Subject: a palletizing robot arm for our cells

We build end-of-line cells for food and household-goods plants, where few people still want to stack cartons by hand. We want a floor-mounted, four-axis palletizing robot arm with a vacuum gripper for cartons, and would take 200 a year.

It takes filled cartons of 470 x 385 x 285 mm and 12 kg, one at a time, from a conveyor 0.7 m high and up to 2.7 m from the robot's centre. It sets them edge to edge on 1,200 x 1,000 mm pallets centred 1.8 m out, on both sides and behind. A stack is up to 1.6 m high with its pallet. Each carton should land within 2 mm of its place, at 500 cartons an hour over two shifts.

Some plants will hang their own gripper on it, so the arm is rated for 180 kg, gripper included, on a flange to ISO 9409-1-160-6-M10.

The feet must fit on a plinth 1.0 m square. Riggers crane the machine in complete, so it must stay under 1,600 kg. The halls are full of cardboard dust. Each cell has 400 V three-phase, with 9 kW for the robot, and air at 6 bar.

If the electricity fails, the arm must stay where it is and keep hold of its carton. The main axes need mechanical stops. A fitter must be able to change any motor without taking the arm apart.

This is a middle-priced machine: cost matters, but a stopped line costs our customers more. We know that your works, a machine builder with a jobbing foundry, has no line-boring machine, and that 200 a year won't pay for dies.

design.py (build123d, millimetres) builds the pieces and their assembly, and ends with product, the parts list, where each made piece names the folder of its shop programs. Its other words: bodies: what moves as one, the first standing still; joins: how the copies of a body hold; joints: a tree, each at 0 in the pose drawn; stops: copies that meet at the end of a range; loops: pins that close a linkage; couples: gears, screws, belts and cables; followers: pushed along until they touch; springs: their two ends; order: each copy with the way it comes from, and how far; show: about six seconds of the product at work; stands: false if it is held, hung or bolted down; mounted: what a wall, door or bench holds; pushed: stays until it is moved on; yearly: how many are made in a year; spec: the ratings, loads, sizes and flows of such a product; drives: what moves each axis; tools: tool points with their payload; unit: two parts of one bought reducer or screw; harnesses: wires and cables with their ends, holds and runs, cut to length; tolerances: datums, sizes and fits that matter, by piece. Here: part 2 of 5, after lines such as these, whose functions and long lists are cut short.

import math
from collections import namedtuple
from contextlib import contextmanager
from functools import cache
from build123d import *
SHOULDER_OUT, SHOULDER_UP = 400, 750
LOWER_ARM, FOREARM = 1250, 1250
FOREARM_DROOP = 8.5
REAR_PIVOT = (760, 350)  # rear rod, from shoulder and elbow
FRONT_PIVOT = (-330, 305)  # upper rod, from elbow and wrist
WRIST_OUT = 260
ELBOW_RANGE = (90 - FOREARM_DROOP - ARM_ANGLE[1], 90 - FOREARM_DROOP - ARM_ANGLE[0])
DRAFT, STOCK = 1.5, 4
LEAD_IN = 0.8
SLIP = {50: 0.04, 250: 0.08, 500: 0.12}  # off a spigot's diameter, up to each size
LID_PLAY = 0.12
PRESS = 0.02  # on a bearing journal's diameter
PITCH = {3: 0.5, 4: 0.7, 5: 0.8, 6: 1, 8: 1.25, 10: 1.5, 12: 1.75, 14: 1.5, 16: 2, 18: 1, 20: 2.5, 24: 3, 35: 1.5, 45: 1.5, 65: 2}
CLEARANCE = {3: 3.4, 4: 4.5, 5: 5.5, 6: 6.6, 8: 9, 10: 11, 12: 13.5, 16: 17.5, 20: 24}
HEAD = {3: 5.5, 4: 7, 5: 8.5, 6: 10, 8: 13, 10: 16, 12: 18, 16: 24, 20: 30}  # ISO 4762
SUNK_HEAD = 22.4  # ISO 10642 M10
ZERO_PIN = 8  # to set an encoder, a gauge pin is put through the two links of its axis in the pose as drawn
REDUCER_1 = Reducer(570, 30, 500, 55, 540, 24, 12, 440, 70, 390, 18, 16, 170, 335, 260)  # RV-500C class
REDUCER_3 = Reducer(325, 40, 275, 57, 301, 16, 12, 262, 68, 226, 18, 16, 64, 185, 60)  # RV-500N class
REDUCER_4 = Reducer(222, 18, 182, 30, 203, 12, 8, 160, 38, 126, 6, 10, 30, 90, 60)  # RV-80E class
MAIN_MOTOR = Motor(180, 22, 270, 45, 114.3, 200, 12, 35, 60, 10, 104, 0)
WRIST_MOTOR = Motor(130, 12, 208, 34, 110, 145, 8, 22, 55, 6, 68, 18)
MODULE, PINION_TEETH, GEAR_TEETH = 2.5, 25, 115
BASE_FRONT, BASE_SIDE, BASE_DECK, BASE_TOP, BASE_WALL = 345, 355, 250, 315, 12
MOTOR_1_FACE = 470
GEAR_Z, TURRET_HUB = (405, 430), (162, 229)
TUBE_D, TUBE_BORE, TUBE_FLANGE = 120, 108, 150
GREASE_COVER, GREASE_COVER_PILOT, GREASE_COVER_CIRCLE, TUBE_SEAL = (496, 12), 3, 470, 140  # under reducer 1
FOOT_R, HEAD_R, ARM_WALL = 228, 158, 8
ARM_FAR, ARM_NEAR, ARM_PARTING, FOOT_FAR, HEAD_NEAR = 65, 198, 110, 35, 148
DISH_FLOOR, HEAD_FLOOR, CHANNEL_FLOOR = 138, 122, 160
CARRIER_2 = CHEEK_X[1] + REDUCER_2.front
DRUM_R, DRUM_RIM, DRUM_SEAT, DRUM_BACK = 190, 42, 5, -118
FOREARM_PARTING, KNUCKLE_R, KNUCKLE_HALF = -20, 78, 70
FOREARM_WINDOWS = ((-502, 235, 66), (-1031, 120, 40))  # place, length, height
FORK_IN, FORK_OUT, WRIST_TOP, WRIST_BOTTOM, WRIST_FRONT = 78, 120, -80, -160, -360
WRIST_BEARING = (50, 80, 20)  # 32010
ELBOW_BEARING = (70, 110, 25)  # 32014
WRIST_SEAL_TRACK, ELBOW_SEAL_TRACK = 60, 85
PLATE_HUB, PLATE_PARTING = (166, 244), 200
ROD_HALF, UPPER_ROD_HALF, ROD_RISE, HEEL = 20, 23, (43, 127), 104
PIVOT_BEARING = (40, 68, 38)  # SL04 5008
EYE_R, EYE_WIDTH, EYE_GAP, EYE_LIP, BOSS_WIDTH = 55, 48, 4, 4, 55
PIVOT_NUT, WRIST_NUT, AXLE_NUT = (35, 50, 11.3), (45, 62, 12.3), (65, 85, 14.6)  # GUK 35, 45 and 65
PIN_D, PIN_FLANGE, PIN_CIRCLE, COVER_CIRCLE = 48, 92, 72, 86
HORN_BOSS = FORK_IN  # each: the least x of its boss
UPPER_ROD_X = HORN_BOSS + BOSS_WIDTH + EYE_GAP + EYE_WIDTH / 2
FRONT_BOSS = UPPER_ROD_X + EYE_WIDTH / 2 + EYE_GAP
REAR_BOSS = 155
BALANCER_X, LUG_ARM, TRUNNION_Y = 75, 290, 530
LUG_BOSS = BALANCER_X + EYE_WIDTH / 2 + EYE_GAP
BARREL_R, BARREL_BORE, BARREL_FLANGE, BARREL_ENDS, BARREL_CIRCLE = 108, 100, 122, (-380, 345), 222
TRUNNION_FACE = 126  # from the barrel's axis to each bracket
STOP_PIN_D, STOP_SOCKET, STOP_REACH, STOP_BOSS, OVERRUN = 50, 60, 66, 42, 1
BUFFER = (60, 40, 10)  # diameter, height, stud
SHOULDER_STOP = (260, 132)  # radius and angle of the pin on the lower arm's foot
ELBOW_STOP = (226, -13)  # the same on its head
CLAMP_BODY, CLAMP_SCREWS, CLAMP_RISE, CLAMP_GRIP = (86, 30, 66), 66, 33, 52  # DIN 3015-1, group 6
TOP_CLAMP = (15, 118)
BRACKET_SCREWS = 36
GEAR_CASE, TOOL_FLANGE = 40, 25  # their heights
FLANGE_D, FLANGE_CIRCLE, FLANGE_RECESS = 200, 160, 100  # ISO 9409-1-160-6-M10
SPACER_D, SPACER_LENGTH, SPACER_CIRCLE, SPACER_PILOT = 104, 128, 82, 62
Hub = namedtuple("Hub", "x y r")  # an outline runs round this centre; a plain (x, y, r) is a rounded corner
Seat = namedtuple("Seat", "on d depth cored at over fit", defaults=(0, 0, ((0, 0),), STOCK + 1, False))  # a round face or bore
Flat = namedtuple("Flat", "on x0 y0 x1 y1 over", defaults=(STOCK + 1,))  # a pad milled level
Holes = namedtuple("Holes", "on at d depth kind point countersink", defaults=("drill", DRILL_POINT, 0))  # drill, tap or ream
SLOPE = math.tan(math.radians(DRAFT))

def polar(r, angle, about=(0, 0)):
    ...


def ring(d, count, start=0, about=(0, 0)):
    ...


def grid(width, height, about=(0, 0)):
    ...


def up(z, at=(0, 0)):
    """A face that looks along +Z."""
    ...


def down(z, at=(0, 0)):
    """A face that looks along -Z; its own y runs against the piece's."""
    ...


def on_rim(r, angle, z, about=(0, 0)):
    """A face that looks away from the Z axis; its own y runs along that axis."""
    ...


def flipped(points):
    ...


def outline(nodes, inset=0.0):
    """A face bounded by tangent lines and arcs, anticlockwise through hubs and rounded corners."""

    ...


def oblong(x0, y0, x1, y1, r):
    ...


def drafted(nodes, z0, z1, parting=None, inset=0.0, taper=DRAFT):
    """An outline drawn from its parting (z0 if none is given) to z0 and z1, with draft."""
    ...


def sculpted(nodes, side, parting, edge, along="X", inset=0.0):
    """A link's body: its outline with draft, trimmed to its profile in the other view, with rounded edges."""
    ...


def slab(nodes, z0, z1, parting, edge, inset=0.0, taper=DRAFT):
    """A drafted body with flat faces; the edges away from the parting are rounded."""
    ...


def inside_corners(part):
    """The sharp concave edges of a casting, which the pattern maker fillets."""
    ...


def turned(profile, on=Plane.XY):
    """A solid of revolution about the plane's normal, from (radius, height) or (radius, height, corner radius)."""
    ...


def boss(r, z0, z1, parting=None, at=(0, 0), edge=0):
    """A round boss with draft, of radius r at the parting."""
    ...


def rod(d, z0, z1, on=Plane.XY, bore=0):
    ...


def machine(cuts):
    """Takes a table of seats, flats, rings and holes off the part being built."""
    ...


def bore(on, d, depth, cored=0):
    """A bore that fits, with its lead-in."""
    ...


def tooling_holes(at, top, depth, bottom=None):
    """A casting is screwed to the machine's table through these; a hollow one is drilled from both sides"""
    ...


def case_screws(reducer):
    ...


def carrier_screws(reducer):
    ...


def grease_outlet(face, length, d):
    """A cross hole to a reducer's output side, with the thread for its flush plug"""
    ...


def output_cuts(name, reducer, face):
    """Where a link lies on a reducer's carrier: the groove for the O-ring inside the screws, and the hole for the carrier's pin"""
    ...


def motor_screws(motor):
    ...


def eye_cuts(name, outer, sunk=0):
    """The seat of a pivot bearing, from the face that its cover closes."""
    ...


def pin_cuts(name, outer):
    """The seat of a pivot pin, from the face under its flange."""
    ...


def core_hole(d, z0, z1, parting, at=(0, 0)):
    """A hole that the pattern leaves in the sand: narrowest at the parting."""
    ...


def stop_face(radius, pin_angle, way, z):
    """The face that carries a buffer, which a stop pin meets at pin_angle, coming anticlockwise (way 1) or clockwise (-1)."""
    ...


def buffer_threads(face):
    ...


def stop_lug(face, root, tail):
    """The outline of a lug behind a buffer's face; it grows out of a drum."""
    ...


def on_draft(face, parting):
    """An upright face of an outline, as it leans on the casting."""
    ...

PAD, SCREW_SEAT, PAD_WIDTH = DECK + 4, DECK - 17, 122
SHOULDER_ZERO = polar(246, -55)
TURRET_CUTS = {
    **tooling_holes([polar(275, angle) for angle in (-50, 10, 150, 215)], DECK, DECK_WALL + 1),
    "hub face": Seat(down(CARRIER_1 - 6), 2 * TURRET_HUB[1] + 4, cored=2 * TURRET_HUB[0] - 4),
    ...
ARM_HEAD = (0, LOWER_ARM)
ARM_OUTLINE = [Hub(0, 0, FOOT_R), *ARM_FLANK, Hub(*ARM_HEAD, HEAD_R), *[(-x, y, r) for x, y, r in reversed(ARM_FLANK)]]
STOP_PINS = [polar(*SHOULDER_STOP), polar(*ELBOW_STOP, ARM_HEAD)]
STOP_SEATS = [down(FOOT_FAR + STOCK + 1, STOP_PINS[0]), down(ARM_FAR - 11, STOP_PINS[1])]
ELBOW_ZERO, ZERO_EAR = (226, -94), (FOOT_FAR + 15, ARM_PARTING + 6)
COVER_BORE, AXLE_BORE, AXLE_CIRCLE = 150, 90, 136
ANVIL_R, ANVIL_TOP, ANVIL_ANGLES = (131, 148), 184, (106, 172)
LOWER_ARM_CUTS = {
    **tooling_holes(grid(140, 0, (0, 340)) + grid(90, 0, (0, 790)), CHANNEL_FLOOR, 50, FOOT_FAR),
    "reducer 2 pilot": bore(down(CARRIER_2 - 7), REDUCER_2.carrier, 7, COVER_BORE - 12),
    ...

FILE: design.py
@cache
def lower_arm_body():
    side = [(-300, FOOT_FAR, 0), (260, FOOT_FAR, 600), (560, ARM_FAR, 1200), (1500, ARM_FAR, 0), (1500, HEAD_NEAR, 0), (1010, HEAD_NEAR, 150), (895, ARM_NEAR, 60), (-300, ARM_NEAR, 0)]
    channel = [(-128, 262, 70), (128, 262, 70), (100, 560, 1500), (86, 845, 50), (-86, 845, 50), (-100, 560, 1500)]
    with BuildPart() as arm:
        add(sculpted(ARM_OUTLINE, side, ARM_PARTING, 14, "Y"))
        add(slab(channel, CHANNEL_FLOOR, ARM_NEAR + 1, ARM_NEAR + 1, 16, taper=12), mode=Mode.SUBTRACT)
        add(slab([(170, -110, 10), Hub(LUG_ARM, 0, EYE_R - 2), (170, 130, 10)], LUG_BOSS + 1, LUG_BOSS + BOSS_WIDTH - 3, ARM_PARTING, 4))
        add(boss(EYE_R + 1, LUG_BOSS - STOCK, LUG_BOSS + BOSS_WIDTH + STOCK, ARM_PARTING, (LUG_ARM, 0)))
        for (radius, angle), about, seat in zip((SHOULDER_STOP, ELBOW_STOP), ((0, 0), ARM_HEAD), STOP_SEATS):
            pin = polar(radius, angle, about)
            root = [(*polar(radius - 105, angle + turn, about), 10) for turn in (35, -35)]
            add(slab([Hub(*pin, STOP_BOSS - 3), *root], seat.origin.Z + 22, seat.origin.Z + STOP_SOCKET + 18, ARM_PARTING, 6))
            add(boss(STOP_BOSS, seat.origin.Z - STOCK, seat.origin.Z + STOP_SOCKET + 32, ARM_PARTING, pin, 3))
            add(boss(STOP_PIN_D / 2 - STOCK, seat.origin.Z - STOCK - 1, seat.origin.Z + STOP_SOCKET - 6, at=pin, edge=4), mode=Mode.SUBTRACT)
        add(slab([Hub(*SHOULDER_ZERO, 14), Hub(0.87 * SHOULDER_ZERO[0], 0.87 * SHOULDER_ZERO[1], 20)], *ZERO_EAR, ARM_PARTING, 3))
        add(turned([(0, FOOT_FAR - 1), (207, FOOT_FAR - 1), (204, CARRIER_2 - 7, 8), (0, CARRIER_2 - 7)]), mode=Mode.SUBTRACT)
        add(turned([(0, DISH_FLOOR + STOCK), (164, DISH_FLOOR + STOCK, 16), (207, ARM_NEAR + 1), (0, ARM_NEAR + 1)]), mode=Mode.SUBTRACT)
        add(turned([(0, HEAD_FLOOR + STOCK), (134, HEAD_FLOOR + STOCK, 5), (141, HEAD_NEAR + 1), (0, HEAD_NEAR + 1)], up(0, ARM_HEAD)), mode=Mode.SUBTRACT)
        (inner, outer), root = ANVIL_R, HEAD_NEAR - 14
        sector = [(*polar(r, angle, ARM_HEAD), 0) for r, angle in ((0, 0), (240, ANVIL_ANGLES[0]), (240, ANVIL_ANGLES[1]))]
        add(rod(2 * HEAD_R + 20, root, ANVIL_TOP, up(0, ARM_HEAD), 2 * inner) & drafted(sector, root, ANVIL_TOP, taper=-DRAFT), mode=Mode.SUBTRACT)
        wall = [(inner, HEAD_FLOOR), (outer + 5, HEAD_FLOOR), (outer + 5, root), (outer + 1, root + 4, 3), (outer - 0.5, ANVIL_TOP, 3), (inner + 2, ANVIL_TOP, 3)]
        add(turned(wall, up(0, ARM_HEAD)) & drafted(sector, HEAD_FLOOR, ANVIL_TOP + 1, inset=-2))
        for d, at in ((COVER_BORE, (0, 0)), (AXLE_BORE, ARM_HEAD), (PIN_D, (LUG_ARM, 0))):
            add(core_hole(d - 10, 50, 170, ARM_PARTING, at), mode=Mode.SUBTRACT)
    return arm.part


@cache
def lower_arm_ports():
    """Two core openings in the back of the arm"""
    with BuildPart() as ports:
        with BuildSketch(Plane.YZ.offset(60)):
            with Locations((420, ARM_PARTING), (850, ARM_PARTING)):
                Ellipse(50, 24)
        extrude(amount=160)
    return ports.part


@cache
def lower_arm_room():
    flank = [(186, 110, 12), (155, 270, 450), (122, 560, 2000), (106, 860, 2000), (111, 1125, 14)]
    side = [(50, FOOT_FAR + ARM_WALL, 0), (260, FOOT_FAR + ARM_WALL, 600), (560, ARM_FAR + ARM_WALL, 1200), (1200, ARM_FAR + ARM_WALL, 0), (1200, HEAD_NEAR - ARM_WALL, 0),
            (1010, HEAD_NEAR - ARM_WALL, 100), (940, CHANNEL_FLOOR - ARM_WALL, 100), (50, CHANNEL_FLOOR - ARM_WALL, 0)]
    with BuildPart() as room:
        add(sculpted(flank + [(-x, y, r) for x, y, r in reversed(flank)], side, ARM_PARTING, 8, "Y"))
        add([rod(2 * FOOT_R - 12, 0, 200), rod(2 * HEAD_R - 10, 0, 200, up(0, ARM_HEAD)), rod(20, 0, 200, up(0, polar(*ELBOW_ZERO, ARM_HEAD)))], mode=Mode.SUBTRACT)
        extrude(Pos(*STOP_PINS[0]) * outline([Hub(0, 0, STOP_BOSS - 2), Hub(0, -70, STOP_BOSS - 12)]), 200, mode=Mode.SUBTRACT)
        add(lower_arm_ports())
    return room.part


def make_lower_arm():
    with BuildPart() as arm:
        add(lower_arm_body())
        add(lower_arm_room(), mode=Mode.SUBTRACT)
        machine(LOWER_ARM_CUTS)
    return arm.part


# ================================================================ forearm
KNUCKLE = (-FOREARM, 0)
FOREARM_FLANK = [(-470, 124, 2500), (-830, 88, 4000)]
ELBOW_STOPS = [stop_face(ELBOW_STOP[0], ELBOW_STOP[1] - FOREARM_DROOP - end + way * OVERRUN, way, 18) for end, way in zip(ELBOW_RANGE, (1, -1))]
HOSE_PAD = Plane((-412, 74, -98), polar(1, -20), (0, 0, -1))
CONDUIT_PAD = Plane((-780, 0, -76), polar(1, 62), (0, 0, -1))
DRUM_PAD = Plane((*polar(DRUM_R + 62, 30), -70), (0, 0, 1), polar(1, 30))
STOP_LUG_TOP = 52
# The upper rod's heel lands on a buffer on this ledge with the forearm 16 degrees above level, 27 short of the linkage's dead centre.
# With its gusset the ledge sees 50 MPa at the elbow's peak torque
LEDGE, LEDGE_Z, LEDGE_ROOT, LEDGE_GUSSET = (-470, 39, -358, 76), (60, 184), 8, (108, 136)  # the gusset's height at the wall, and where it runs out
LEDGE_TOP = on_draft(Plane(((LEDGE[0] + LEDGE[2]) / 2, LEDGE[3], UPPER_ROD_X), (1, 0, 0), (0, 1, 0)), LEDGE_Z[0])
LEDGE_FRONT = on_draft(Plane((LEDGE[0], (LEDGE[1] + LEDGE[3]) / 2, LEDGE_Z[1] - 56), (0, 1, 0), (-1, 0, 0)), LEDGE_Z[0])
BELLY = Plane((-327, -144.5, FOREARM_PARTING), (0, 0, 1), polar(1, -98))  # a thread for the user's fittings, shut by a screw
FOREARM_CUTS = {
    **tooling_holes([(-260, 95), (-260, -95), (-1160, 30), (-1160, -30)], 66, 65, -108),
    "hose pad": Seat(HOSE_PAD, 68),
    "hose pad screws": Holes(HOSE_PAD, grid(BRACKET_SCREWS, 0), 8, 14, "tap"),
    "conduit pad": Seat(CONDUIT_PAD, 90),
    "conduit pad screws": Holes(CONDUIT_PAD, grid(CLAMP_SCREWS, 0), 6, 15, "tap"),
    "drum pad screws": Holes(on_draft(DRUM_PAD, FOREARM_PARTING), grid(CLAMP_SCREWS, 0), 6, 16, "tap"),
    "ledge end": Flat(up(LEDGE_Z[1]), LEDGE[0], LEDGE[1] - 6, LEDGE[2], LEDGE[3] + 6),
    "ledge holes": Holes(LEDGE_FRONT, grid(0, 40), 8, 14, "tap"),
    "ledge buffer": buffer_threads(LEDGE_TOP),
    "belly screw": Holes(BELLY, [(0, 0)], 12, 20, "tap"),
    "zero hole": Holes(up(STOP_LUG_TOP), [polar(ELBOW_ZERO[0], ELBOW_ZERO[1] - FOREARM_DROOP)], ZERO_PIN, 16, "ream"),
    **{f"buffer {k + 1}": Holes(on_draft(face, FOREARM_PARTING), [(0, 0)], BUFFER[2], 24, "tap") for k, face in enumerate(ELBOW_STOPS)},
    "grease port": Holes(down(DRUM_BACK), [(0, 112)], 6, 29, "tap"),
    "reducer face": Seat(up(DRUM_SEAT), REDUCER_3.flange + 3, cored=REDUCER_3.pilot - 12),
    "reducer pilot": bore(up(DRUM_SEAT), REDUCER_3.pilot, 50, REDUCER_3.pilot - 12),
    "reducer screws": Holes(up(DRUM_SEAT), case_screws(REDUCER_3), 12, 34, "tap"),
    **{f"{side} knuckle {what}": cut for side, face in (("near", up(KNUCKLE_HALF, KNUCKLE)), ("far", down(-KNUCKLE_HALF, KNUCKLE))) for what, cut in (
        ("face", Seat(face, 104)),
        ("hole", Seat(face, WRIST_BEARING[0] - 0.4, KNUCKLE_HALF + 1, 40, over=1)))},
    "shaft bore": bore(down(-KNUCKLE_HALF, KNUCKLE), WRIST_BEARING[0], 2 * KNUCKLE_HALF + 1, WRIST_BEARING[0]),
    "shaft lead-in": bore(up(KNUCKLE_HALF, KNUCKLE), WRIST_BEARING[0], 2, WRIST_BEARING[0]),
    "motor face": Seat(down(DRUM_BACK), 270, cored=104),
    "motor pilot": bore(down(DRUM_BACK), MAIN_MOTOR.pilot, 30, 104),
    "motor screws": Holes(down(DRUM_BACK), motor_screws(MAIN_MOTOR), 12, 32, "tap"),
}


def forearm_ledge():
    """The ledge with its gusset, on a foot that is sunk in the wall and carries the root's fillet."""
    (front, low, rear, top), (high, end), (root, tip) = LEDGE, LEDGE_GUSSET, LEDGE_Z
    plan = oblong(front, low, rear, high, 9)
    with BuildPart() as ledge:
        add(drafted(plan, root, tip + STOCK))
        seat = [(top - SLOPE * (z - root), z, r) for z, r in ((tip + 10, 0), (end, 20))]
        extrude(Plane.YZ * outline([(high + 2, root + 12, 0), (high + 2, tip + 10, 0), *seat]), 2000, both=True, mode=Mode.SUBTRACT)
        add(drafted(plan, root, root - 20, inset=-LEDGE_ROOT - 1, taper=-DRAFT))
        fillet(inside_corners(ledge.part), LEDGE_ROOT)
    return ledge.part


@cache
def forearm_body():
    nodes = [Hub(0, 0, DRUM_R), *FOREARM_FLANK, Hub(*KNUCKLE, KNUCKLE_R), *[(x, -y, r) for x, y, r in reversed(FOREARM_FLANK)]]
    side = [(-1400, -64, 0), (-560, -72, 1200), (-190, DRUM_BACK + 3, 500), (250, DRUM_BACK + 3, 0), (250, DRUM_RIM, 0), (-195, DRUM_RIM, 100), (-335, 60, 100), (-1400, 66, 0)]
    with BuildPart() as arm:
        add(sculpted(nodes, side, FOREARM_PARTING, 20))
        add(boss(130, DRUM_BACK + 6, DRUM_BACK - STOCK))
        add(boss(50, -KNUCKLE_HALF - STOCK, KNUCKLE_HALF + STOCK, FOREARM_PARTING, KNUCKLE))
        for pad, r in ((HOSE_PAD, 32), (CONDUIT_PAD, 43)):
            add(pad * boss(r, -20, STOCK))
        add(forearm_ledge())
        add(Rot(Z=30) * slab(oblong(DRUM_R - 30, -45, DRUM_R + 62, 45, 5), -92, FOREARM_PARTING + 3, FOREARM_PARTING, 2))  # the stop pin passes 5 above it
        add(Rot(Z=30) * drafted(oblong(DRUM_R + 3, -25, DRUM_R + 35, 25, 8), -95, 0, FOREARM_PARTING, taper=-DRAFT), mode=Mode.SUBTRACT)
        for face in ELBOW_STOPS:
            add(slab(stop_lug(face, 110, 72), FOREARM_PARTING - 15, STOP_LUG_TOP, FOREARM_PARTING, 2))
        add(boss(REDUCER_3.flange / 2 + 6, DRUM_RIM + 20, DRUM_SEAT + STOCK, edge=2), mode=Mode.SUBTRACT)
    return arm.part


def forearm_windows():
    """Oval windows through both sides, which carry the core."""
    return [drafted([Hub(x - (long - high) / 2, 0, high / 2 + 2), Hub(x + (long - high) / 2, 0, high / 2 + 2)], -135, 105, FOREARM_PARTING) for x, long, high in FOREARM_WINDOWS]


@cache
def forearm_room():
    flank = [(-135, 158, 10), (-470, 111, 2000), (-830, 75, 3000), (-1195, 65, 30)]
    side = [(-1400, -50, 0), (-560, -58, 1200), (-120, DRUM_BACK + 10, 0), (-120, 20, 0), (-335, 46, 100), (-1400, 52, 0)]
    with BuildPart() as room:
        add(sculpted(flank + [(x, -y, r) for x, y, r in reversed(flank)], side, FOREARM_PARTING, 8))
        add(rod(2 * DRUM_R - 14, DRUM_BACK, DRUM_RIM), mode=Mode.SUBTRACT)
        web = oblong(LEDGE[0] + 30, LEDGE[1], LEDGE[2] - 30, DRUM_R, 9)  # ties the ledge to the top and the far wall
        add(drafted(web, LEDGE_Z[0], DRUM_BACK), mode=Mode.SUBTRACT)
        add(forearm_windows())
    return room.part


def drum_room():
    pilot = REDUCER_3.pilot / 2 - STOCK - 1
    return turned([(0, DRUM_BACK - STOCK), (53, DRUM_BACK - STOCK), (53, DRUM_BACK + 26), (170, DRUM_BACK + 26, 14), (170, DRUM_SEAT - 54, 8),
                   (pilot, DRUM_SEAT - 43, 3), (pilot, DRUM_SEAT + STOCK), (0, DRUM_SEAT + STOCK)])


def make_forearm():
    with BuildPart() as arm:
        add(forearm_body())
        add([forearm_room(), drum_room(), rod(40, -80, 80, up(0, KNUCKLE))], mode=Mode.SUBTRACT)
        machine(FOREARM_CUTS)
    return arm.part


# ================================================================ elbow plate
HUB_CIRCLE = 132
ELBOW_PLATE_CUTS = {
    **tooling_holes([(-215, 190), (230, 110), (610, 285)], 241, 85),
    "hub face": Seat(up(PLATE_HUB[1]), 164, cored=90),
    "hub shoulder": Seat(up(PLATE_HUB[1]), 100, PLATE_HUB[1] - PLATE_HUB[0] + STOCK + 1, 90, over=1),
    "outer bearing seat": bore(up(PLATE_HUB[1]), ELBOW_BEARING[1] - 3 * PRESS, 35, 100),
    "cover screws": Holes(up(PLATE_HUB[1]), ring(HUB_CIRCLE, 6), 6, 16, "tap"),
    "bracket pad": Seat(up(PLATE_HUB[1], TOP_CLAMP), 84),
    "bracket screws": Holes(up(PLATE_HUB[1], TOP_CLAMP), grid(0, BRACKET_SCREWS), 8, 18, "tap"),
    **pin_cuts("front", up(FRONT_BOSS + BOSS_WIDTH, FRONT_PIVOT)),
    "inner hub face": Seat(down(PLATE_HUB[0]), 164, cored=90),
    "inner bearing seat": bore(down(PLATE_HUB[0]), ELBOW_BEARING[1] - 3 * PRESS, 35, 90),
    **pin_cuts("rear", down(REAR_BOSS, REAR_PIVOT)),
}


@cache
def elbow_plate_casting():
    waist = (400, 152, 300)  # clears the lower arm while the shoulder's buffer gives
    nodes = [Hub(0, 0, 78), waist, Hub(*REAR_PIVOT, EYE_R - 2), (640, 360, 150), (440, 255, 400), (170, 208, 500), (-110, 236, 300), Hub(*FRONT_PIVOT, EYE_R - 2)]
    side = [(-450, 191, 0), (260, 191, 500), (540, REAR_BOSS + 3, 500), (900, REAR_BOSS + 3, 0), (900, 208.5, 0), (480, 208.5, 500), (180, 241, 500), (-450, 241, 0)]
    with BuildPart() as plate:
        add(sculpted(nodes, side, PLATE_PARTING, 7))
        add(slab([(10, 75, 60), (520, 330, 20), (-225, 330, 20)], 212, 245, 245, 6, taper=10), mode=Mode.SUBTRACT)
        add(boss(81, PLATE_HUB[0] - STOCK, PLATE_HUB[1] + STOCK, PLATE_PARTING))
        add(boss(40, PLATE_PARTING, PLATE_HUB[1] + STOCK, at=TOP_CLAMP))
        for z, at in ((FRONT_BOSS, FRONT_PIVOT), (REAR_BOSS, REAR_PIVOT)):
            add(boss(EYE_R + 1, z - STOCK, z + BOSS_WIDTH + STOCK, PLATE_PARTING, at))
        for d, at in ((102, (0, 0)), (PIN_D, FRONT_PIVOT), (PIN_D, REAR_PIVOT)):
            add(core_hole(d - 10, 140, 260, PLATE_PARTING, at), mode=Mode.SUBTRACT)
    return plate.part


def make_elbow_plate():
    with BuildPart() as plate:
        add(elbow_plate_casting())
        machine(ELBOW_PLATE_CUTS)
    return plate.part


# ================================================================ levelling rods
REAR_ROD_HALF, REAR_ROD_PARTING = 38, 8
ROD_SOLID, RUB_PAD, RUB_PAD_AT = (-545, -370), (56, 40, 3), (-417, 70)  # the rod is solid over its buffer
UPPER_ROD_CUTS = {**eye_cuts("front", up(EYE_WIDTH / 2, KNUCKLE)), **eye_cuts("rear", down(-EYE_WIDTH / 2)), **tooling_holes(grid(1000, 0, (-640, sum(ROD_RISE) / 2)), 6, 13),
                  "buffer": buffer_threads(Plane((-450, ROD_RISE[0], 0), (1, 0, 0), (0, -1, 0)))}
REAR_ROD_CUTS = {**eye_cuts("lower", up(EYE_WIDTH / 2)), **eye_cuts("upper", up(EYE_WIDTH / 2, ARM_HEAD)), **tooling_holes(grid(0, 1040, (0, LOWER_ARM / 2)), ROD_HALF, 14),
                 "buffer": buffer_threads(Plane((REAR_ROD_HALF, 572, 0), (0, 1, 0), (1, 0, 0)))}


def add_eyes(*centres, parting=0):
    half = EYE_WIDTH / 2 + STOCK
    for at in centres:
        add(boss(EYE_R + 1, -half, half, parting, at))
        add(core_hole(50, -half - 1, half + 1, parting, at), mode=Mode.SUBTRACT)


@cache
def upper_rod_casting():
    low, high = ROD_RISE
    nodes = [Hub(0, 0, EYE_R - 2), (-45, high, 90), (-FOREARM - 5, high, 105), Hub(*KNUCKLE, EYE_R - 2), (-FOREARM + 58, low, 14), (-80, low, 30)]
    heel = [(-150, -HEEL, 8), (30, -HEEL, 12), (30, -30, 8), (-32, -30, 8), (-44, -74, 10), (-146, -78, 8)]
    half, r = UPPER_ROD_HALF, 24
    grooves = [[Hub(x, (low + high) / 2, r) for x in ends] for ends in ((80 - FOREARM, ROD_SOLID[0] - r), (ROD_SOLID[1] + r, -110))]
    with BuildPart() as bar:
        add(slab(nodes, -half, half, 0, 7))
        add(slab(heel, -19, 19, 0, 4))
        for way in (1, -1):
            add([slab(groove, way * (half + 1), way * 6, way * (half + 1), 5, taper=12) for groove in grooves], mode=Mode.SUBTRACT)
        add_eyes((0, 0), KNUCKLE)
        fillet(inside_corners(bar.part), 2)
    return bar.part


@cache
def rear_rod_casting():
    flank = [(REAR_ROD_HALF, 70, 120), (REAR_ROD_HALF, LOWER_ARM - 70, 120)]
    with BuildPart() as bar:
        add(slab([Hub(0, 0, EYE_R - 2), *flank, Hub(*ARM_HEAD, EYE_R - 2), *[(-x, y, r) for x, y, r in reversed(flank)]], -ROD_HALF, ROD_HALF, REAR_ROD_PARTING, 7))
        for y0, y1 in ((95, 515), (585, LOWER_ARM - 95)):  # channels in its inner side
            add(slab([Hub(0, y0, 26), Hub(0, y1, 26)], -ROD_HALF - 1, REAR_ROD_PARTING - 1, -ROD_HALF - 1, 6, taper=4), mode=Mode.SUBTRACT)
        add_eyes((0, 0), ARM_HEAD, parting=REAR_ROD_PARTING)
        fillet(inside_corners(bar.part), 2)
    return bar.part


def make_upper_rod():
    with BuildPart() as bar:
        add(upper_rod_casting())
        machine(UPPER_ROD_CUTS)
    return bar.part


def make_rear_rod():
    with BuildPart() as bar:
        add(rear_rod_casting())
        machine(REAR_ROD_CUTS)
    return bar.part


# ================================================================ wrist housing
WRIST_PARTING, WRIST_CAP_CIRCLE, GEAR_CASE_PILOT = 99, 100, 180
WRIST_UNDERSIDE = Plane((-WRIST_OUT, WRIST_BOTTOM, 0), (1, 0, 0), (0, -1, 0))
WRIST_PAD = Plane((-318, -124, -FORK_OUT - 2), polar(1, 208), (0, 0, -1))
WRIST_CUTS = {
    **tooling_holes([(-300, 200), (-215, 150), (-130, 90), (-310, 90), (-320, -20)], FORK_OUT, FORK_OUT - FORK_IN),
    "hose pad": Seat(WRIST_PAD, 68),
    "hose pad screws": Holes(WRIST_PAD, grid(BRACKET_SCREWS, 0), 8, 14, "tap"),
    "corner screw": Holes(up(FORK_OUT), [(-329, -148)], 12, 19, "tap"),  # for the user's fittings
    **{f"{name} {what}": cut for name, face in (("near", up(FORK_OUT + 2)), ("far", down(-FORK_OUT - 2))) for what, cut in (
        ("cap face", Seat(face, 128, cored=68)),
        ("bearing bore", bore(face, WRIST_BEARING[1], FORK_OUT - FORK_IN + 4, 68)),
        ("cap screws", Holes(face, ring(WRIST_CAP_CIRCLE, 6), 6, 16, "tap")))},
    **pin_cuts("horn", down(HORN_BOSS, FRONT_PIVOT)),
    "horn pin bore": bore(up(HORN_BOSS + BOSS_WIDTH, FRONT_PIVOT), PIN_D, BOSS_WIDTH + STOCK + 1, PIN_D - 12),
    "horn lead-in": bore(down(HORN_BOSS, FRONT_PIVOT), PIN_D, 2, PIN_D),
    "underside": Seat(WRIST_UNDERSIDE, 226, cored=GEAR_CASE_PILOT - 12, over=12),
    "gear case bore": bore(WRIST_UNDERSIDE, GEAR_CASE_PILOT, WRIST_TOP - WRIST_BOTTOM + 2, GEAR_CASE_PILOT - 12),
    "reducer screws": Holes(WRIST_UNDERSIDE, case_screws(REDUCER_4), 8, 26, "tap"),
}


@cache
def wrist_body():
    low = WRIST_BOTTOM - STOCK - 6
    plate = [(-347, low + 4, 14), (-128, low + 4, 40), (-30, -88, 80), Hub(0, 0, 84), (-32, 96, 60), Hub(*FRONT_PIVOT, EYE_R + 4)]
    cheek = [(-250, low + 8, 12), (-128, low + 8, 40), (-30, -88, 80), Hub(0, 0, 84), (-190, WRIST_TOP - 10, 20), (-250, WRIST_TOP - 10, 12)]
    with BuildPart() as wrist:
        add(slab(plate, FORK_IN + 1, FORK_OUT, WRIST_PARTING, 8))
        add(slab(oblong(WRIST_FRONT - 16, low, -142, WRIST_TOP, 14), -FORK_OUT + 2, WRIST_PARTING + 10, WRIST_PARTING, 6))
        add(slab(cheek, -FORK_OUT, -FORK_IN - 1, -FORK_IN - 1, 8))
        add(WRIST_PAD * boss(31, -8, STOCK))
        add(boss(61, FORK_OUT - 2, FORK_OUT + 2 + STOCK))
        add(boss(61, -FORK_OUT + 2, -FORK_OUT - 2 - STOCK))
        add(boss(EYE_R - 4, HORN_BOSS - STOCK, HORN_BOSS + BOSS_WIDTH + STOCK, WRIST_PARTING, FRONT_PIVOT))
        add(core_hole(PIN_D - 10, 60, 150, WRIST_PARTING, FRONT_PIVOT), mode=Mode.SUBTRACT)
    return wrist.part


def wrist_bores():
    return [rod(70, -FORK_OUT - 7, FORK_OUT + 7), rod(GEAR_CASE_PILOT - 10, -90, 20, WRIST_UNDERSIDE)]


def make_wrist_housing():
    with BuildPart() as wrist:
        add(wrist_body())
        add(wrist_bores(), mode=Mode.SUBTRACT)
        machine(WRIST_CUTS)
    return wrist.part


# ================================================================ balancer barrel: X runs along it, Z through its trunnions
BARREL_AXIS = Plane((0, 0, 0), (0, 1, 0), (1, 0, 0))
BARREL_FACES = [Plane((x, 0, 0), (0, 1, 0), (way, 0, 0)) for x, way in zip(BARREL_ENDS, (-1, 1))]
BARREL_PILOT, PISTON_RUN = 2 * BARREL_BORE - 2, 400
BARREL_PAD, BARREL_PAD_TOP = (10, 150), BARREL_FLANGE + 8  # its ends, from the front of the casting, and its face
TRUNNION_SEAT, TRUNNION_PILOT, TRUNNION_FLANGE, TRUNNION_SCREWS = 115, (60, 8), (110, 9), ring(82, 4, 45)
BARREL_CUTS = {
    **{f"{name} {what}": cut for name, face, depth in zip(("front", "rear"), BARREL_FACES, (40, PISTON_RUN)) for what, cut in (
        ("face", Seat(face, 2 * BARREL_FLANGE + 4, cored=BARREL_PILOT - 10)),
        ("pilot", bore(face, BARREL_PILOT, depth, BARREL_PILOT - 10)),
        ("screws", Holes(face, ring(BARREL_CIRCLE, 8, 22.5), 10, 22, "tap")))},
    **{f"{name} trunnion {what}": cut for name, face in (("near", up(TRUNNION_SEAT)), ("far", down(-TRUNNION_SEAT))) for what, cut in (
        ("face", Seat(face, TRUNNION_FLANGE[0] + 10)),
        ("socket", bore(face, *TRUNNION_PILOT)),
        ("screws", Holes(face, TRUNNION_SCREWS, 10, 13, "tap")))},
}


@cache
def barrel_body():
    a, b = BARREL_ENDS[0] - STOCK, BARREL_ENDS[1] + STOCK
    with BuildPart() as barrel:
        add(turned([(0, a), (BARREL_FLANGE, a), (BARREL_FLANGE, a + 90, 6), (BARREL_R, a + 110, 10), (BARREL_R, -80, 10), (BARREL_R + 4, -65, 10), (BARREL_R + 4, 65, 10),
                    (BARREL_R, 80, 10), (BARREL_R, b - 60, 10), (BARREL_FLANGE, b - 40, 6), (BARREL_FLANGE, b), (0, b)], BARREL_AXIS))
        add(drafted(oblong(a + 0.2, -200, b - 0.2, 200, 10), -140, 140, 0, taper=1.05), mode=Mode.INTERSECT)
        add(boss(TRUNNION_FLANGE[0] / 2 + 3, -TRUNNION_SEAT - STOCK, TRUNNION_SEAT + STOCK, 0))
        fillet(inside_corners(barrel.part), 2.5)
        add(slab(oblong(a + BARREL_PAD[0], BARREL_BORE, a + BARREL_PAD[1], BARREL_PAD_TOP, 5), -22, 22, 0, 3))
    return barrel.part


def barrel_room(beyond=10):
    (a, b), neck = BARREL_ENDS, BARREL_PILOT / 2 - STOCK
    return turned([(0, a - beyond), (neck, a - beyond), (neck, a + 25), (BARREL_BORE, a + 38), (BARREL_BORE, b - PISTON_RUN + 2),
                   (neck, b - PISTON_RUN + 15), (neck, b + beyond), (0, b + beyond)], BARREL_AXIS)


def make_balancer_barrel():
    with BuildPart() as barrel:
        add(barrel_body())
        add(barrel_room(), mode=Mode.SUBTRACT)
        machine(BARREL_CUTS)
    return barrel.part


# ================================================================ turned pieces
# Each profile runs anticlockwise in (radius, height); a third number chamfers that corner.
def chamfered(profile):
    points = []
    for before, corner, after in zip(profile[-1:] + profile, profile, profile[1:] + profile[:1]):
        here = Vector(*corner[:2])
        points += [tuple(here + (Vector(*p[:2]) - here).normalized() * corner[2])[:2] for p in (before, after)] if len(corner) > 2 else [corner]
    return points


def lathe_part(profile, cuts=None):
    with BuildPart() as part:
        with BuildSketch(Plane.XZ):
            Polygon(*chamfered(profile), align=None)
        revolve(axis=Axis.Z)
        machine(cuts or {})
    return part.part


def spigot(d):
    return (d - next(play for size, play in SLIP.items() if d <= size)) / 2


def journal(d):
    return (d + PRESS) / 2


def threaded_end(d, shoulder, end):
    """From a shoulder over the thread's relief to the chamfered tip."""
    way, root = math.copysign(1, end - shoulder), round(d / 2 - 0.8 * PITCH[d], 1)
    relief = shoulder + way * 2 * PITCH[d]
    return [(root, shoulder), (root, relief), (d / 2, relief), (d / 2, end, PITCH[d])][:: int(way)]


def sunk_screws(face, at, size, thick):
    return {"counterbores": Seat(face, HEAD[size] + 1, size + 0.5, at=at, over=1), "screw holes": Holes(face, at, CLEARANCE[size], thick + 0.2)}


def cover_profile(d, thick, seat, lip, recess, clear):
    """A lid whose spigot reaches lip into a bore, hollow to clear above its face."""
    return [(0, clear), (recess / 2, clear), (recess / 2, -lip), ((seat - LID_PLAY) / 2, -lip, LEAD_IN), ((seat - LID_PLAY) / 2, 0), (d / 2, 0), (d / 2, thick, 1.5), (0, thick)]


def sealed_spigot(d, length):
    """A spigot with the groove for a 3 mm O-ring."""
    return [(spigot(d), -length, 1.5), (spigot(d), -9), (d / 2 - 2.4, -9), (d / 2 - 2.4, -5), (spigot(d), -5), (spigot(d), 0)]


# Pivots: z = 0 is the face of the eye under its cover.
BEARING_BACK = EYE_LIP - EYE_WIDTH
BEARING_FRONT = BEARING_BACK + PIVOT_BEARING[2]
PIN_SEAT, PIN_HEAD, COVER_THICK, END_FLOAT = -EYE_WIDTH - EYE_GAP - BOSS_WIDTH, 8, 10, 0.15

PIN_JOURNAL = [(spigot(PIN_D), BEARING_BACK, LEAD_IN), (journal(PIVOT_BEARING[0]), BEARING_BACK), (journal(PIVOT_BEARING[0]), BEARING_FRONT - 0.5, LEAD_IN)]
PIN_THREAD = (PIVOT_NUT[0], BEARING_FRONT - 0.5, 6.5)
PIVOT_PIN = [(0, PIN_SEAT - PIN_HEAD), (PIN_FLANGE / 2, PIN_SEAT - PIN_HEAD, 1), (PIN_FLANGE / 2, PIN_SEAT), (spigot(PIN_D), PIN_SEAT), *PIN_JOURNAL, *threaded_end(*PIN_THREAD), (0, PIN_THREAD[2])]
PIVOT_PIN_CUTS = {"screw holes": Holes(down(PIN_SEAT - PIN_HEAD), ring(PIN_CIRCLE, 4), CLEARANCE[8], PIN_HEAD + 1)}
PIVOT_COVER = cover_profile(104, COVER_THICK, PIVOT_BEARING[1], -BEARING_FRONT - END_FLOAT, 60, 7.5)
PIVOT_COVER_CUTS = sunk_screws(up(COVER_THICK), ring(COVER_CIRCLE, 4, 45), 6, COVER_THICK)
# A trunnion's pilot takes the springs' pull, and its screwed flange the tilt
TRUNNION_FOOT = TRUNNION_SEAT - TRUNNION_FACE - EYE_WIDTH
TRUNNION_ROOT, TRUNNION_COLLAR = TRUNNION_FOOT - TRUNNION_PILOT[1] + 0.5, TRUNNION_FOOT + TRUNNION_FLANGE[1]
TRUNNION_PIN = [(0, TRUNNION_ROOT), (TRUNNION_PILOT[0] / 2 - 0.02, TRUNNION_ROOT, 0.5), (TRUNNION_PILOT[0] / 2 - 0.02, TRUNNION_FOOT), (TRUNNION_FLANGE[0] / 2, TRUNNION_FOOT),
                (TRUNNION_FLANGE[0] / 2, TRUNNION_COLLAR, 1), (spigot(PIN_D), TRUNNION_COLLAR), *PIN_JOURNAL, (0, BEARING_FRONT - 0.5)]
TRUNNION_PIN_CUTS = {"screw holes": Holes(up(TRUNNION_COLLAR), TRUNNION_SCREWS, CLEARANCE[10], TRUNNION_FLANGE[1] + 1, countersink=SUNK_HEAD)}

WRIST_SEAT, WRIST_SHIM = 92, 1  # where each wrist bearing begins, and the shim that sets its preload
# The shaft slides in up to its head; its nut clamps inner rings, spacers and knuckle together.
WRIST_STACK, WRIST_SHAFT_R = WRIST_SEAT + WRIST_BEARING[2], (WRIST_BEARING[0] - 0.03) / 2
WRIST_THREAD = (WRIST_NUT[0], WRIST_STACK - 0.5, WRIST_STACK + 15)
WRIST_SHAFT = [(0, -WRIST_STACK - PIN_HEAD), (30, -WRIST_STACK - PIN_HEAD, 1), (30, -WRIST_STACK), (WRIST_SHAFT_R, -WRIST_STACK), (WRIST_SHAFT_R, WRIST_THREAD[1], LEAD_IN),
               *threaded_end(*WRIST_THREAD), (0, WRIST_THREAD[2])]
WRIST_SHAFT_CUTS = {"spanner holes": Holes(down(-WRIST_STACK - PIN_HEAD), grid(35, 0), 6, 8)}
WRIST_SPACER = [(25.05, KNUCKLE_HALF, 0.5), (WRIST_SEAL_TRACK / 2, KNUCKLE_HALF, 1), (WRIST_SEAL_TRACK / 2, WRIST_SEAT, 1), (25.05, WRIST_SEAT, 0.5)]
WRIST_CAP = cover_profile(120, COVER_THICK, WRIST_BEARING[1], FORK_OUT + 2 - WRIST_SEAT - WRIST_BEARING[2] - WRIST_SHIM, 71, 6.5)
WRIST_CAP_CUTS = sunk_screws(up(COVER_THICK), ring(WRIST_CAP_CIRCLE, 6), 6, COVER_THICK)

AXLE_SEATS = (PLATE_HUB[0] + 10 - HEAD_FLOOR, PLATE_HUB[1] - 35 - HEAD_FLOOR)  # where its two bearings begin
AXLE_THREAD = (AXLE_NUT[0], AXLE_SEATS[1] + ELBOW_BEARING[2] - 0.5, 128.5)
ELBOW_AXLE = [(0, -20), *sealed_spigot(AXLE_BORE, 20), (82, 0), (82, 20, 1), (ELBOW_SEAL_TRACK / 2, 20), (ELBOW_SEAL_TRACK / 2, AXLE_SEATS[0], 1),
              (journal(ELBOW_BEARING[0]), AXLE_SEATS[0]), (journal(ELBOW_BEARING[0]), AXLE_THREAD[1], LEAD_IN), *threaded_end(*AXLE_THREAD), (0, AXLE_THREAD[2])]
ELBOW_AXLE_CUTS = {"screw holes": Holes(down(0), ring(AXLE_CIRCLE, 6), CLEARANCE[12], 21)}
ELBOW_COVER = cover_profile(154, COVER_THICK, ELBOW_BEARING[1] - 3 * PRESS, 5, 96, 7.5)
ELBOW_COVER_CUTS = sunk_screws(up(COVER_THICK), ring(HUB_CIRCLE, 6), 6, COVER_THICK)

SHOULDER_BOSS = 24
SHOULDER_COVER = [(0, 0), (64, 0), (64, -14), *sealed_spigot(COVER_BORE, 14), (102, 0), (102, 10, 1.5), (50, 10), (50, SHOULDER_BOSS, 2), (0, SHOULDER_BOSS)]
SHOULDER_COVER_CUTS = {
    "screw holes": Holes(up(10), LOWER_ARM_CUTS["cover screws"].at, CLEARANCE[8], 11),
    "bracket screws": Holes(up(SHOULDER_BOSS), grid(0, BRACKET_SCREWS), 8, 17.5, "tap"),
    "grease outlet": Holes(up(10), [(0, 58)], 6, 13, "tap"),
}

CASE_1_END = -REDUCER_1.back - 2 - GREASE_COVER_PILOT
TUBE_END = BASE_TOP + CASE_1_END + GREASE_COVER_PILOT - GREASE_COVER[1] - 2 - PAD
CABLE_TUBE = [(TUBE_BORE / 2, TUBE_END, 2), *sealed_spigot(TUBE_D, -TUBE_END), (TUBE_FLANGE / 2, 0), (TUBE_FLANGE / 2, 6, 1), (TUBE_BORE / 2, 6, 3)]
CABLE_TUBE_CUTS = {"screw holes": Holes(up(6), TURRET_CUTS["tube screws"].at, CLEARANCE[6], 7)}
STOP_GRIP = 24  # from the socket's mouth to the head of the pin's screw
STOP_PIN = [(CLEARANCE[12] / 2, -STOP_SOCKET), (spigot(STOP_PIN_D), -STOP_SOCKET, 1), (spigot(STOP_PIN_D), STOP_REACH, 2), (10, STOP_REACH), (10, STOP_GRIP), (CLEARANCE[12] / 2, STOP_GRIP)]

# Balancer: unpinned, its eye lands on the nose and keeps the springs shut in; a screw through the lid jacks the eye out to its pin.
# z runs along the barrel to the rear
EYE_AT, EYE_TAIL, ROD_D, PISTON_AT, PISTON_THICK = LUG_ARM - SHOULDER_OUT - TRUNNION_Y, 190, 36, 275, 20
SPRING_SEAT = BARREL_ENDS[0] + 8
SPRING_STEP = 12  # nose and piston centre each spring on a spigot so high
GUIDE_BORE, GUIDE_FLANGE, GUIDE_LENGTH = 102, 6, 256
# The springs are wound opposite ways, so they can't catch, and the slender inner one runs on a guide. They pull 6.9 to 16.1 kN.
# Both are preloaded alike: about 340 MPa upright, 605 with the shoulder at 60 degrees, 680 at 70 and 790 at its end.
# Their spring steel is 54SiCr6, shot-peened and preset, with ground ends
OUTER_SPRING = dict(wire=19, outer=192, active_coils=13, free_length=875, fitted_length=PISTON_AT - SPRING_SEAT, hand="right")
INNER_SPRING = dict(wire=14, outer=148, active_coils=16, free_length=850, fitted_length=PISTON_AT - SPRING_SEAT - 2 * SPRING_STEP - GUIDE_FLANGE, hand="left")
OUTER_SPIGOT, INNER_SPIGOT = (spring["outer"] / 2 - spring["wire"] - 1 for spring in (OUTER_SPRING, INNER_SPRING))
SPRING_GUIDE = [(GUIDE_BORE / 2, 0, 1), (INNER_SPRING["outer"] / 2 - 1, 0), (INNER_SPRING["outer"] / 2 - 1, GUIDE_FLANGE), (INNER_SPIGOT, GUIDE_FLANGE),
                (INNER_SPIGOT, GUIDE_LENGTH - 30), (INNER_SPIGOT - 5, GUIDE_LENGTH), (GUIDE_BORE / 2, GUIDE_LENGTH)]  # the spring stands on its flange
ROD_R, BUSH_BORE = (ROD_D - 0.08) / 2, ROD_D + 0.04  # 0.05 of play is left once the rod is plated and the bushes are pressed in
BUSH, BUSHES_AT, WIPER, NOSE_TIP = (44, 20), (-8, 23), (45, 7), 50
GUIDE_RING = (9.7, 1.5)  # width, thickness


def spring_spigots(seat, inner=INNER_SPIGOT):
    """From the tip of the inner spring's spigot to the outer spring's seat."""
    return [(inner, seat - 2 * SPRING_STEP, 2), (inner, seat - SPRING_STEP), (OUTER_SPIGOT, seat - SPRING_STEP, 2), (OUTER_SPIGOT, seat)]


ROD_THREADS = [(24, EYE_AT + EYE_TAIL, EYE_AT + EYE_TAIL - 38), (24, PISTON_AT, PISTON_AT + 48)]
BALANCER_ROD = [(0, ROD_THREADS[0][2]), *threaded_end(*ROD_THREADS[0]), (ROD_R, ROD_THREADS[0][1], 1), (ROD_R, PISTON_AT, 1), *threaded_end(*ROD_THREADS[1]), (0, ROD_THREADS[1][2])]
PISTON_R, RING_R, RING_GROOVE = BARREL_PILOT / 2 - 0.5, BARREL_PILOT / 2 - GUIDE_RING[1], (5, 15)
BALANCER_PISTON = [*spring_spigots(0), (PISTON_R, 0, 1), (PISTON_R, RING_GROOVE[0]), *[(RING_R, z) for z in RING_GROOVE], (PISTON_R, RING_GROOVE[1]),
                   (PISTON_R, PISTON_THICK, 1), (12.1, PISTON_THICK), (12.1, 0), (44, 0), (44, -2 * SPRING_STEP)]
BALANCER_PISTON_CUTS = {"air holes": Holes(up(PISTON_THICK), ring(66, 4), 12, PISTON_THICK + 1)}
NOSE_CONE = [(60, 14), (40, NOSE_TIP)]
BALANCER_NOSE = [(19, -8 - 2 * SPRING_STEP, LEAD_IN), *spring_spigots(-8, GUIDE_BORE / 2 - 0.2), (spigot(BARREL_PILOT), -8, 1), (spigot(BARREL_PILOT), 0), (BARREL_FLANGE - 1, 0), (BARREL_FLANGE - 1, 14, 1.5), *NOSE_CONE,
                 (WIPER[0] / 2, NOSE_TIP, LEAD_IN), (WIPER[0] / 2, NOSE_TIP - WIPER[1]), (BUSH[0] / 2, NOSE_TIP - WIPER[1]), (BUSH[0] / 2, BUSHES_AT[0]), (19, BUSHES_AT[0])]
BALANCER_LID = [(0, 8), (92, 8), (92, -6), (spigot(BARREL_PILOT), -6, 1), (spigot(BARREL_PILOT), 0), (BARREL_FLANGE - 1, 0), (BARREL_FLANGE - 1, 14, 1.5), (98, 14), (70, 22), (0, 22)]
BALANCER_END_CUTS = {"screw holes": Holes(up(14), BARREL_CUTS["front screws"].at, CLEARANCE[10], 15)}
(_r0, _z0), (_r1, _z1) = NOSE_CONE
NOSE_PORT = Plane((0, -(_r0 + _r1) / 2, (_z0 + _z1) / 2), (1, 0, 0), (0, _z0 - _z1, _r0 - _r1))  # it feeds the room between the two bushes
BALANCER_NOSE_CUTS = {**BALANCER_END_CUTS, "grease way": Holes(NOSE_PORT, [(0, 0)], 3, 34), "grease port": Holes(NOSE_PORT, [(0, 0)], 6, 9, "tap")}
BALANCER_LID_CUTS = {**BALANCER_END_CUTS, "jack thread": Holes(up(22), [(0, 0)], 12, 18, "tap"), "breather": Holes(up(22), [(-60, 0)], 4, 15)}
BALANCER_BUSH = [(BUSH_BORE / 2, 0, 0.5), (BUSH[0] / 2 + PRESS, 0, 1), (BUSH[0] / 2 + PRESS, BUSH[1], 0.5), (BUSH_BORE / 2, BUSH[1], 0.5)]

# Wrist: z points down.
GEAR_CASE_TOP = WRIST_BOTTOM - WRIST_TOP
WRIST_GEAR_CASE = [(WRIST_MOTOR.pilot / 2, GEAR_CASE_TOP, LEAD_IN), (spigot(GEAR_CASE_PILOT), GEAR_CASE_TOP, 1), (spigot(GEAR_CASE_PILOT), 0), (REDUCER_4.flange / 2, 0),
                   (REDUCER_4.flange / 2, GEAR_CASE, 2), (REDUCER_4.pilot / 2, GEAR_CASE, LEAD_IN), (REDUCER_4.pilot / 2, 8), (WRIST_MOTOR.pilot / 2, 8)]
ZERO_SEAT, ZERO_SCREWS, FLANGE_ZERO = on_rim(REDUCER_4.flange / 2 - 1, 180, 25), grid(0, 13), 10
WRIST_GEAR_CASE_CUTS = {
    "screw holes": Holes(up(GEAR_CASE), case_screws(REDUCER_4), CLEARANCE[8], GEAR_CASE + 1),
    "motor screws": Holes(down(GEAR_CASE_TOP), motor_screws(WRIST_MOTOR), 8, 18, "tap"),
    "grease port": Holes(on_rim(REDUCER_4.flange / 2, 210, 16), [(0, 0)], 6, 23, "tap"),
    "block seat": Flat(ZERO_SEAT, -16, -ZERO_SEAT.origin.Z, 16, GEAR_CASE - ZERO_SEAT.origin.Z, 2),
    "block screws": Holes(ZERO_SEAT, ZERO_SCREWS, 6, 13, "tap"),
}
FLANGE_SUMP = (38, 11)  # radius and depth of the room that gathers the spent grease of reducer 4
FLANGE = [(0, FLANGE_SUMP[1]), FLANGE_SUMP, (FLANGE_SUMP[0], 0), (REDUCER_4.carrier / 2, 0), (REDUCER_4.carrier / 2, -5, LEAD_IN), (FLANGE_D / 2, -5, 3),
          (FLANGE_D / 2, TOOL_FLANGE, 1), (FLANGE_RECESS / 2, TOOL_FLANGE, LEAD_IN), (FLANGE_RECESS / 2, TOOL_FLANGE - 8), (0, TOOL_FLANGE - 8)]
FLANGE_DOWEL, SPACER_DOWEL = [polar(FLANGE_CIRCLE / 2, 30)], polar(SPACER_CIRCLE / 2, 30)
FLANGE_CUTS = {
    **sunk_screws(up(TOOL_FLANGE), carrier_screws(REDUCER_4), 10, TOOL_FLANGE),
    "tool screws": Holes(up(TOOL_FLANGE), ring(FLANGE_CIRCLE, 6), 10, 17, "tap"),
    "dowel": Holes(up(TOOL_FLANGE), FLANGE_DOWEL, 10, 12, "ream"),
    **output_cuts("reducer 4", REDUCER_4, down(0)),
    **grease_outlet(on_rim(FLANGE_D / 2, 104, 7.5), FLANGE_D / 2 - FLANGE_SUMP[0] + 1, 6.5),
    "zero hole": Holes(on_rim(FLANGE_D / 2, 180, FLANGE_ZERO), [(0, 0)], ZERO_PIN, 10, "ream"),
}
TOOL_SPACER = [(25, -6), (spigot(FLANGE_RECESS), -6, 1), (spigot(FLANGE_RECESS), 0), (94, 0), (94, 16, 2), (SPACER_D / 2, 16), (SPACER_D / 2, SPACER_LENGTH, 1),
               (spigot(SPACER_PILOT), SPACER_LENGTH), (spigot(SPACER_PILOT), SPACER_LENGTH + 6, 1), (25, SPACER_LENGTH + 6)]
TOOL_SPACER_CUTS = {
    "screw holes": Holes(down(0), ring(FLANGE_CIRCLE, 6), CLEARANCE[10], 17),
    "dowel": Holes(down(0), flipped(FLANGE_DOWEL), 10.1, 12.5),
    "plate screws": Holes(up(SPACER_LENGTH), ring(SPACER_CIRCLE, 6), 10, 22, "tap"),
    "plate dowel": Holes(up(SPACER_LENGTH), [SPACER_DOWEL], 10, 12, "ream"),
}
WASHER_THICK = 6.5
PINION_WASHER = [(0, 0), (23, 0), (23, WASHER_THICK, 1), (0, WASHER_THICK)]
PINION_WASHER_CUTS = {"screw hole": Holes(up(WASHER_THICK), [(0, 0)], CLEARANCE[10], WASHER_THICK + 1, countersink=SUNK_HEAD)}


def make_pivot_pin():
    return lathe_part(PIVOT_PIN, PIVOT_PIN_CUTS)


def make_trunnion_pin():
    return lathe_part(TRUNNION_PIN, TRUNNION_PIN_CUTS)


def make_pivot_cover():
    return lathe_part(PIVOT_COVER, PIVOT_COVER_CUTS)


def make_wrist_shaft():
    return lathe_part(WRIST_SHAFT, WRIST_SHAFT_CUTS)


def make_wrist_spacer():
    return lathe_part(WRIST_SPACER)


def make_wrist_cap():
    return lathe_part(WRIST_CAP, WRIST_CAP_CUTS)


def make_elbow_axle():
    return lathe_part(ELBOW_AXLE, ELBOW_AXLE_CUTS)


def make_elbow_cover():
    return lathe_part(ELBOW_COVER, ELBOW_COVER_CUTS)


def make_shoulder_cover():
    return lathe_part(SHOULDER_COVER, SHOULDER_COVER_CUTS)


def make_cable_tube():
    return lathe_part(CABLE_TUBE, CABLE_TUBE_CUTS)


def make_stop_pin():
    return lathe_part(STOP_PIN)


def make_balancer_rod():
    return lathe_part(BALANCER_ROD)


def make_balancer_piston():
    return lathe_part(BALANCER_PISTON, BALANCER_PISTON_CUTS)


def make_balancer_nose():
    return lathe_part(BALANCER_NOSE, BALANCER_NOSE_CUTS)


def make_balancer_lid():
    return lathe_part(BALANCER_LID, BALANCER_LID_CUTS)


def make_balancer_bush():
    return lathe_part(BALANCER_BUSH)


def make_spring_guide():
    return lathe_part(SPRING_GUIDE)


def make_wrist_gear_case():
    return lathe_part(WRIST_GEAR_CASE, WRIST_GEAR_CASE_CUTS)


def make_tool_flange():
    return lathe_part(FLANGE, FLANGE_CUTS)


def make_tool_spacer():
    return lathe_part(TOOL_SPACER, TOOL_SPACER_CUTS)


def make_pinion_washer():
    return lathe_part(PINION_WASHER, PINION_WASHER_CUTS)


# ================================================================ gears of axis 1
BACKLASH, PRESSURE_ANGLE = 0.1, math.radians(20)
SHAFT_SHOULDER = 6
PINION_FACE = (MOTOR_1_FACE - GEAR_Z[1] - 2, MOTOR_1_FACE - GEAR_Z[0] + 1)
GEAR_WIDTH, GEAR_WEB, GEAR_RIM, GEAR_BORE, GEAR_CIRCLE = GEAR_Z[1] - GEAR_Z[0], 14, 125, 136, 162
PINION = [(MAIN_MOTOR.shaft / 2, SHAFT_SHOULDER, 0.5), (27, SHAFT_SHOULDER, 1), (27, PINION_FACE[0]), (MODULE * (PINION_TEETH / 2 + 1), PINION_FACE[0]),
          (MODULE * (PINION_TEETH / 2 + 1), PINION_FACE[1]), (MAIN_MOTOR.shaft / 2, PINION_FACE[1], 0.5)]
CENTRE_GEAR = [(GEAR_BORE / 2, 0, LEAD_IN), (MODULE * (GEAR_TEETH / 2 + 1), 0), (MODULE * (GEAR_TEETH / 2 + 1), GEAR_WIDTH),
               (GEAR_RIM, GEAR_WIDTH), (GEAR_RIM - 5, GEAR_WEB), (GEAR_BORE / 2, GEAR_WEB, LEAD_IN)]
CENTRE_GEAR_CUTS = {"screw holes": Holes(up(GEAR_WEB), ring(GEAR_CIRCLE, 6), CLEARANCE[8], GEAR_WEB)}
KEY_SIZE = {10: (8, 5, 3.3), 6: (6, 3.5, 2.8)}  # DIN 6885: height, depth in the shaft, depth in the hub


def gear_face(teeth):
    pitch = MODULE * teeth / 2
    base, root, tip = pitch * math.cos(PRESSURE_ANGLE), pitch - 1.25 * MODULE, pitch + MODULE

    def half_tooth(r):
        angle = math.acos(min(base / r, 1))
        return math.degrees((math.pi * MODULE / 2 - BACKLASH) / (2 * pitch) + math.tan(PRESSURE_ANGLE) - PRESSURE_ANGLE - math.tan(angle) + angle)

    edges, radii = [], (max(base, root), pitch, tip)
    for k in range(teeth):
        middle = 360 * k / teeth
        rising, falling = ([polar(r, middle + way * half_tooth(r)) for r in (root, *radii)] for way in (-1, 1))
        edges += [Edge.make_three_point_arc(*rising[1:]), Edge.make_line(rising[3], falling[3]), Edge.make_three_point_arc(*falling[:0:-1])]
        edges += [Edge.make_line(*flank[:2]) for flank in (rising, falling) if base > root]
        edges.append(Edge.make_line(falling[0], polar(root, middle + 360 / teeth - half_tooth(root))))
    return Face(Wire(edges))


def keyway(motor, z0, z1):
    return Solid.make_box(motor.shaft / 2 + KEY_SIZE[motor.key][2], motor.key, z1 - z0, Plane((0, -motor.key / 2, z0)))
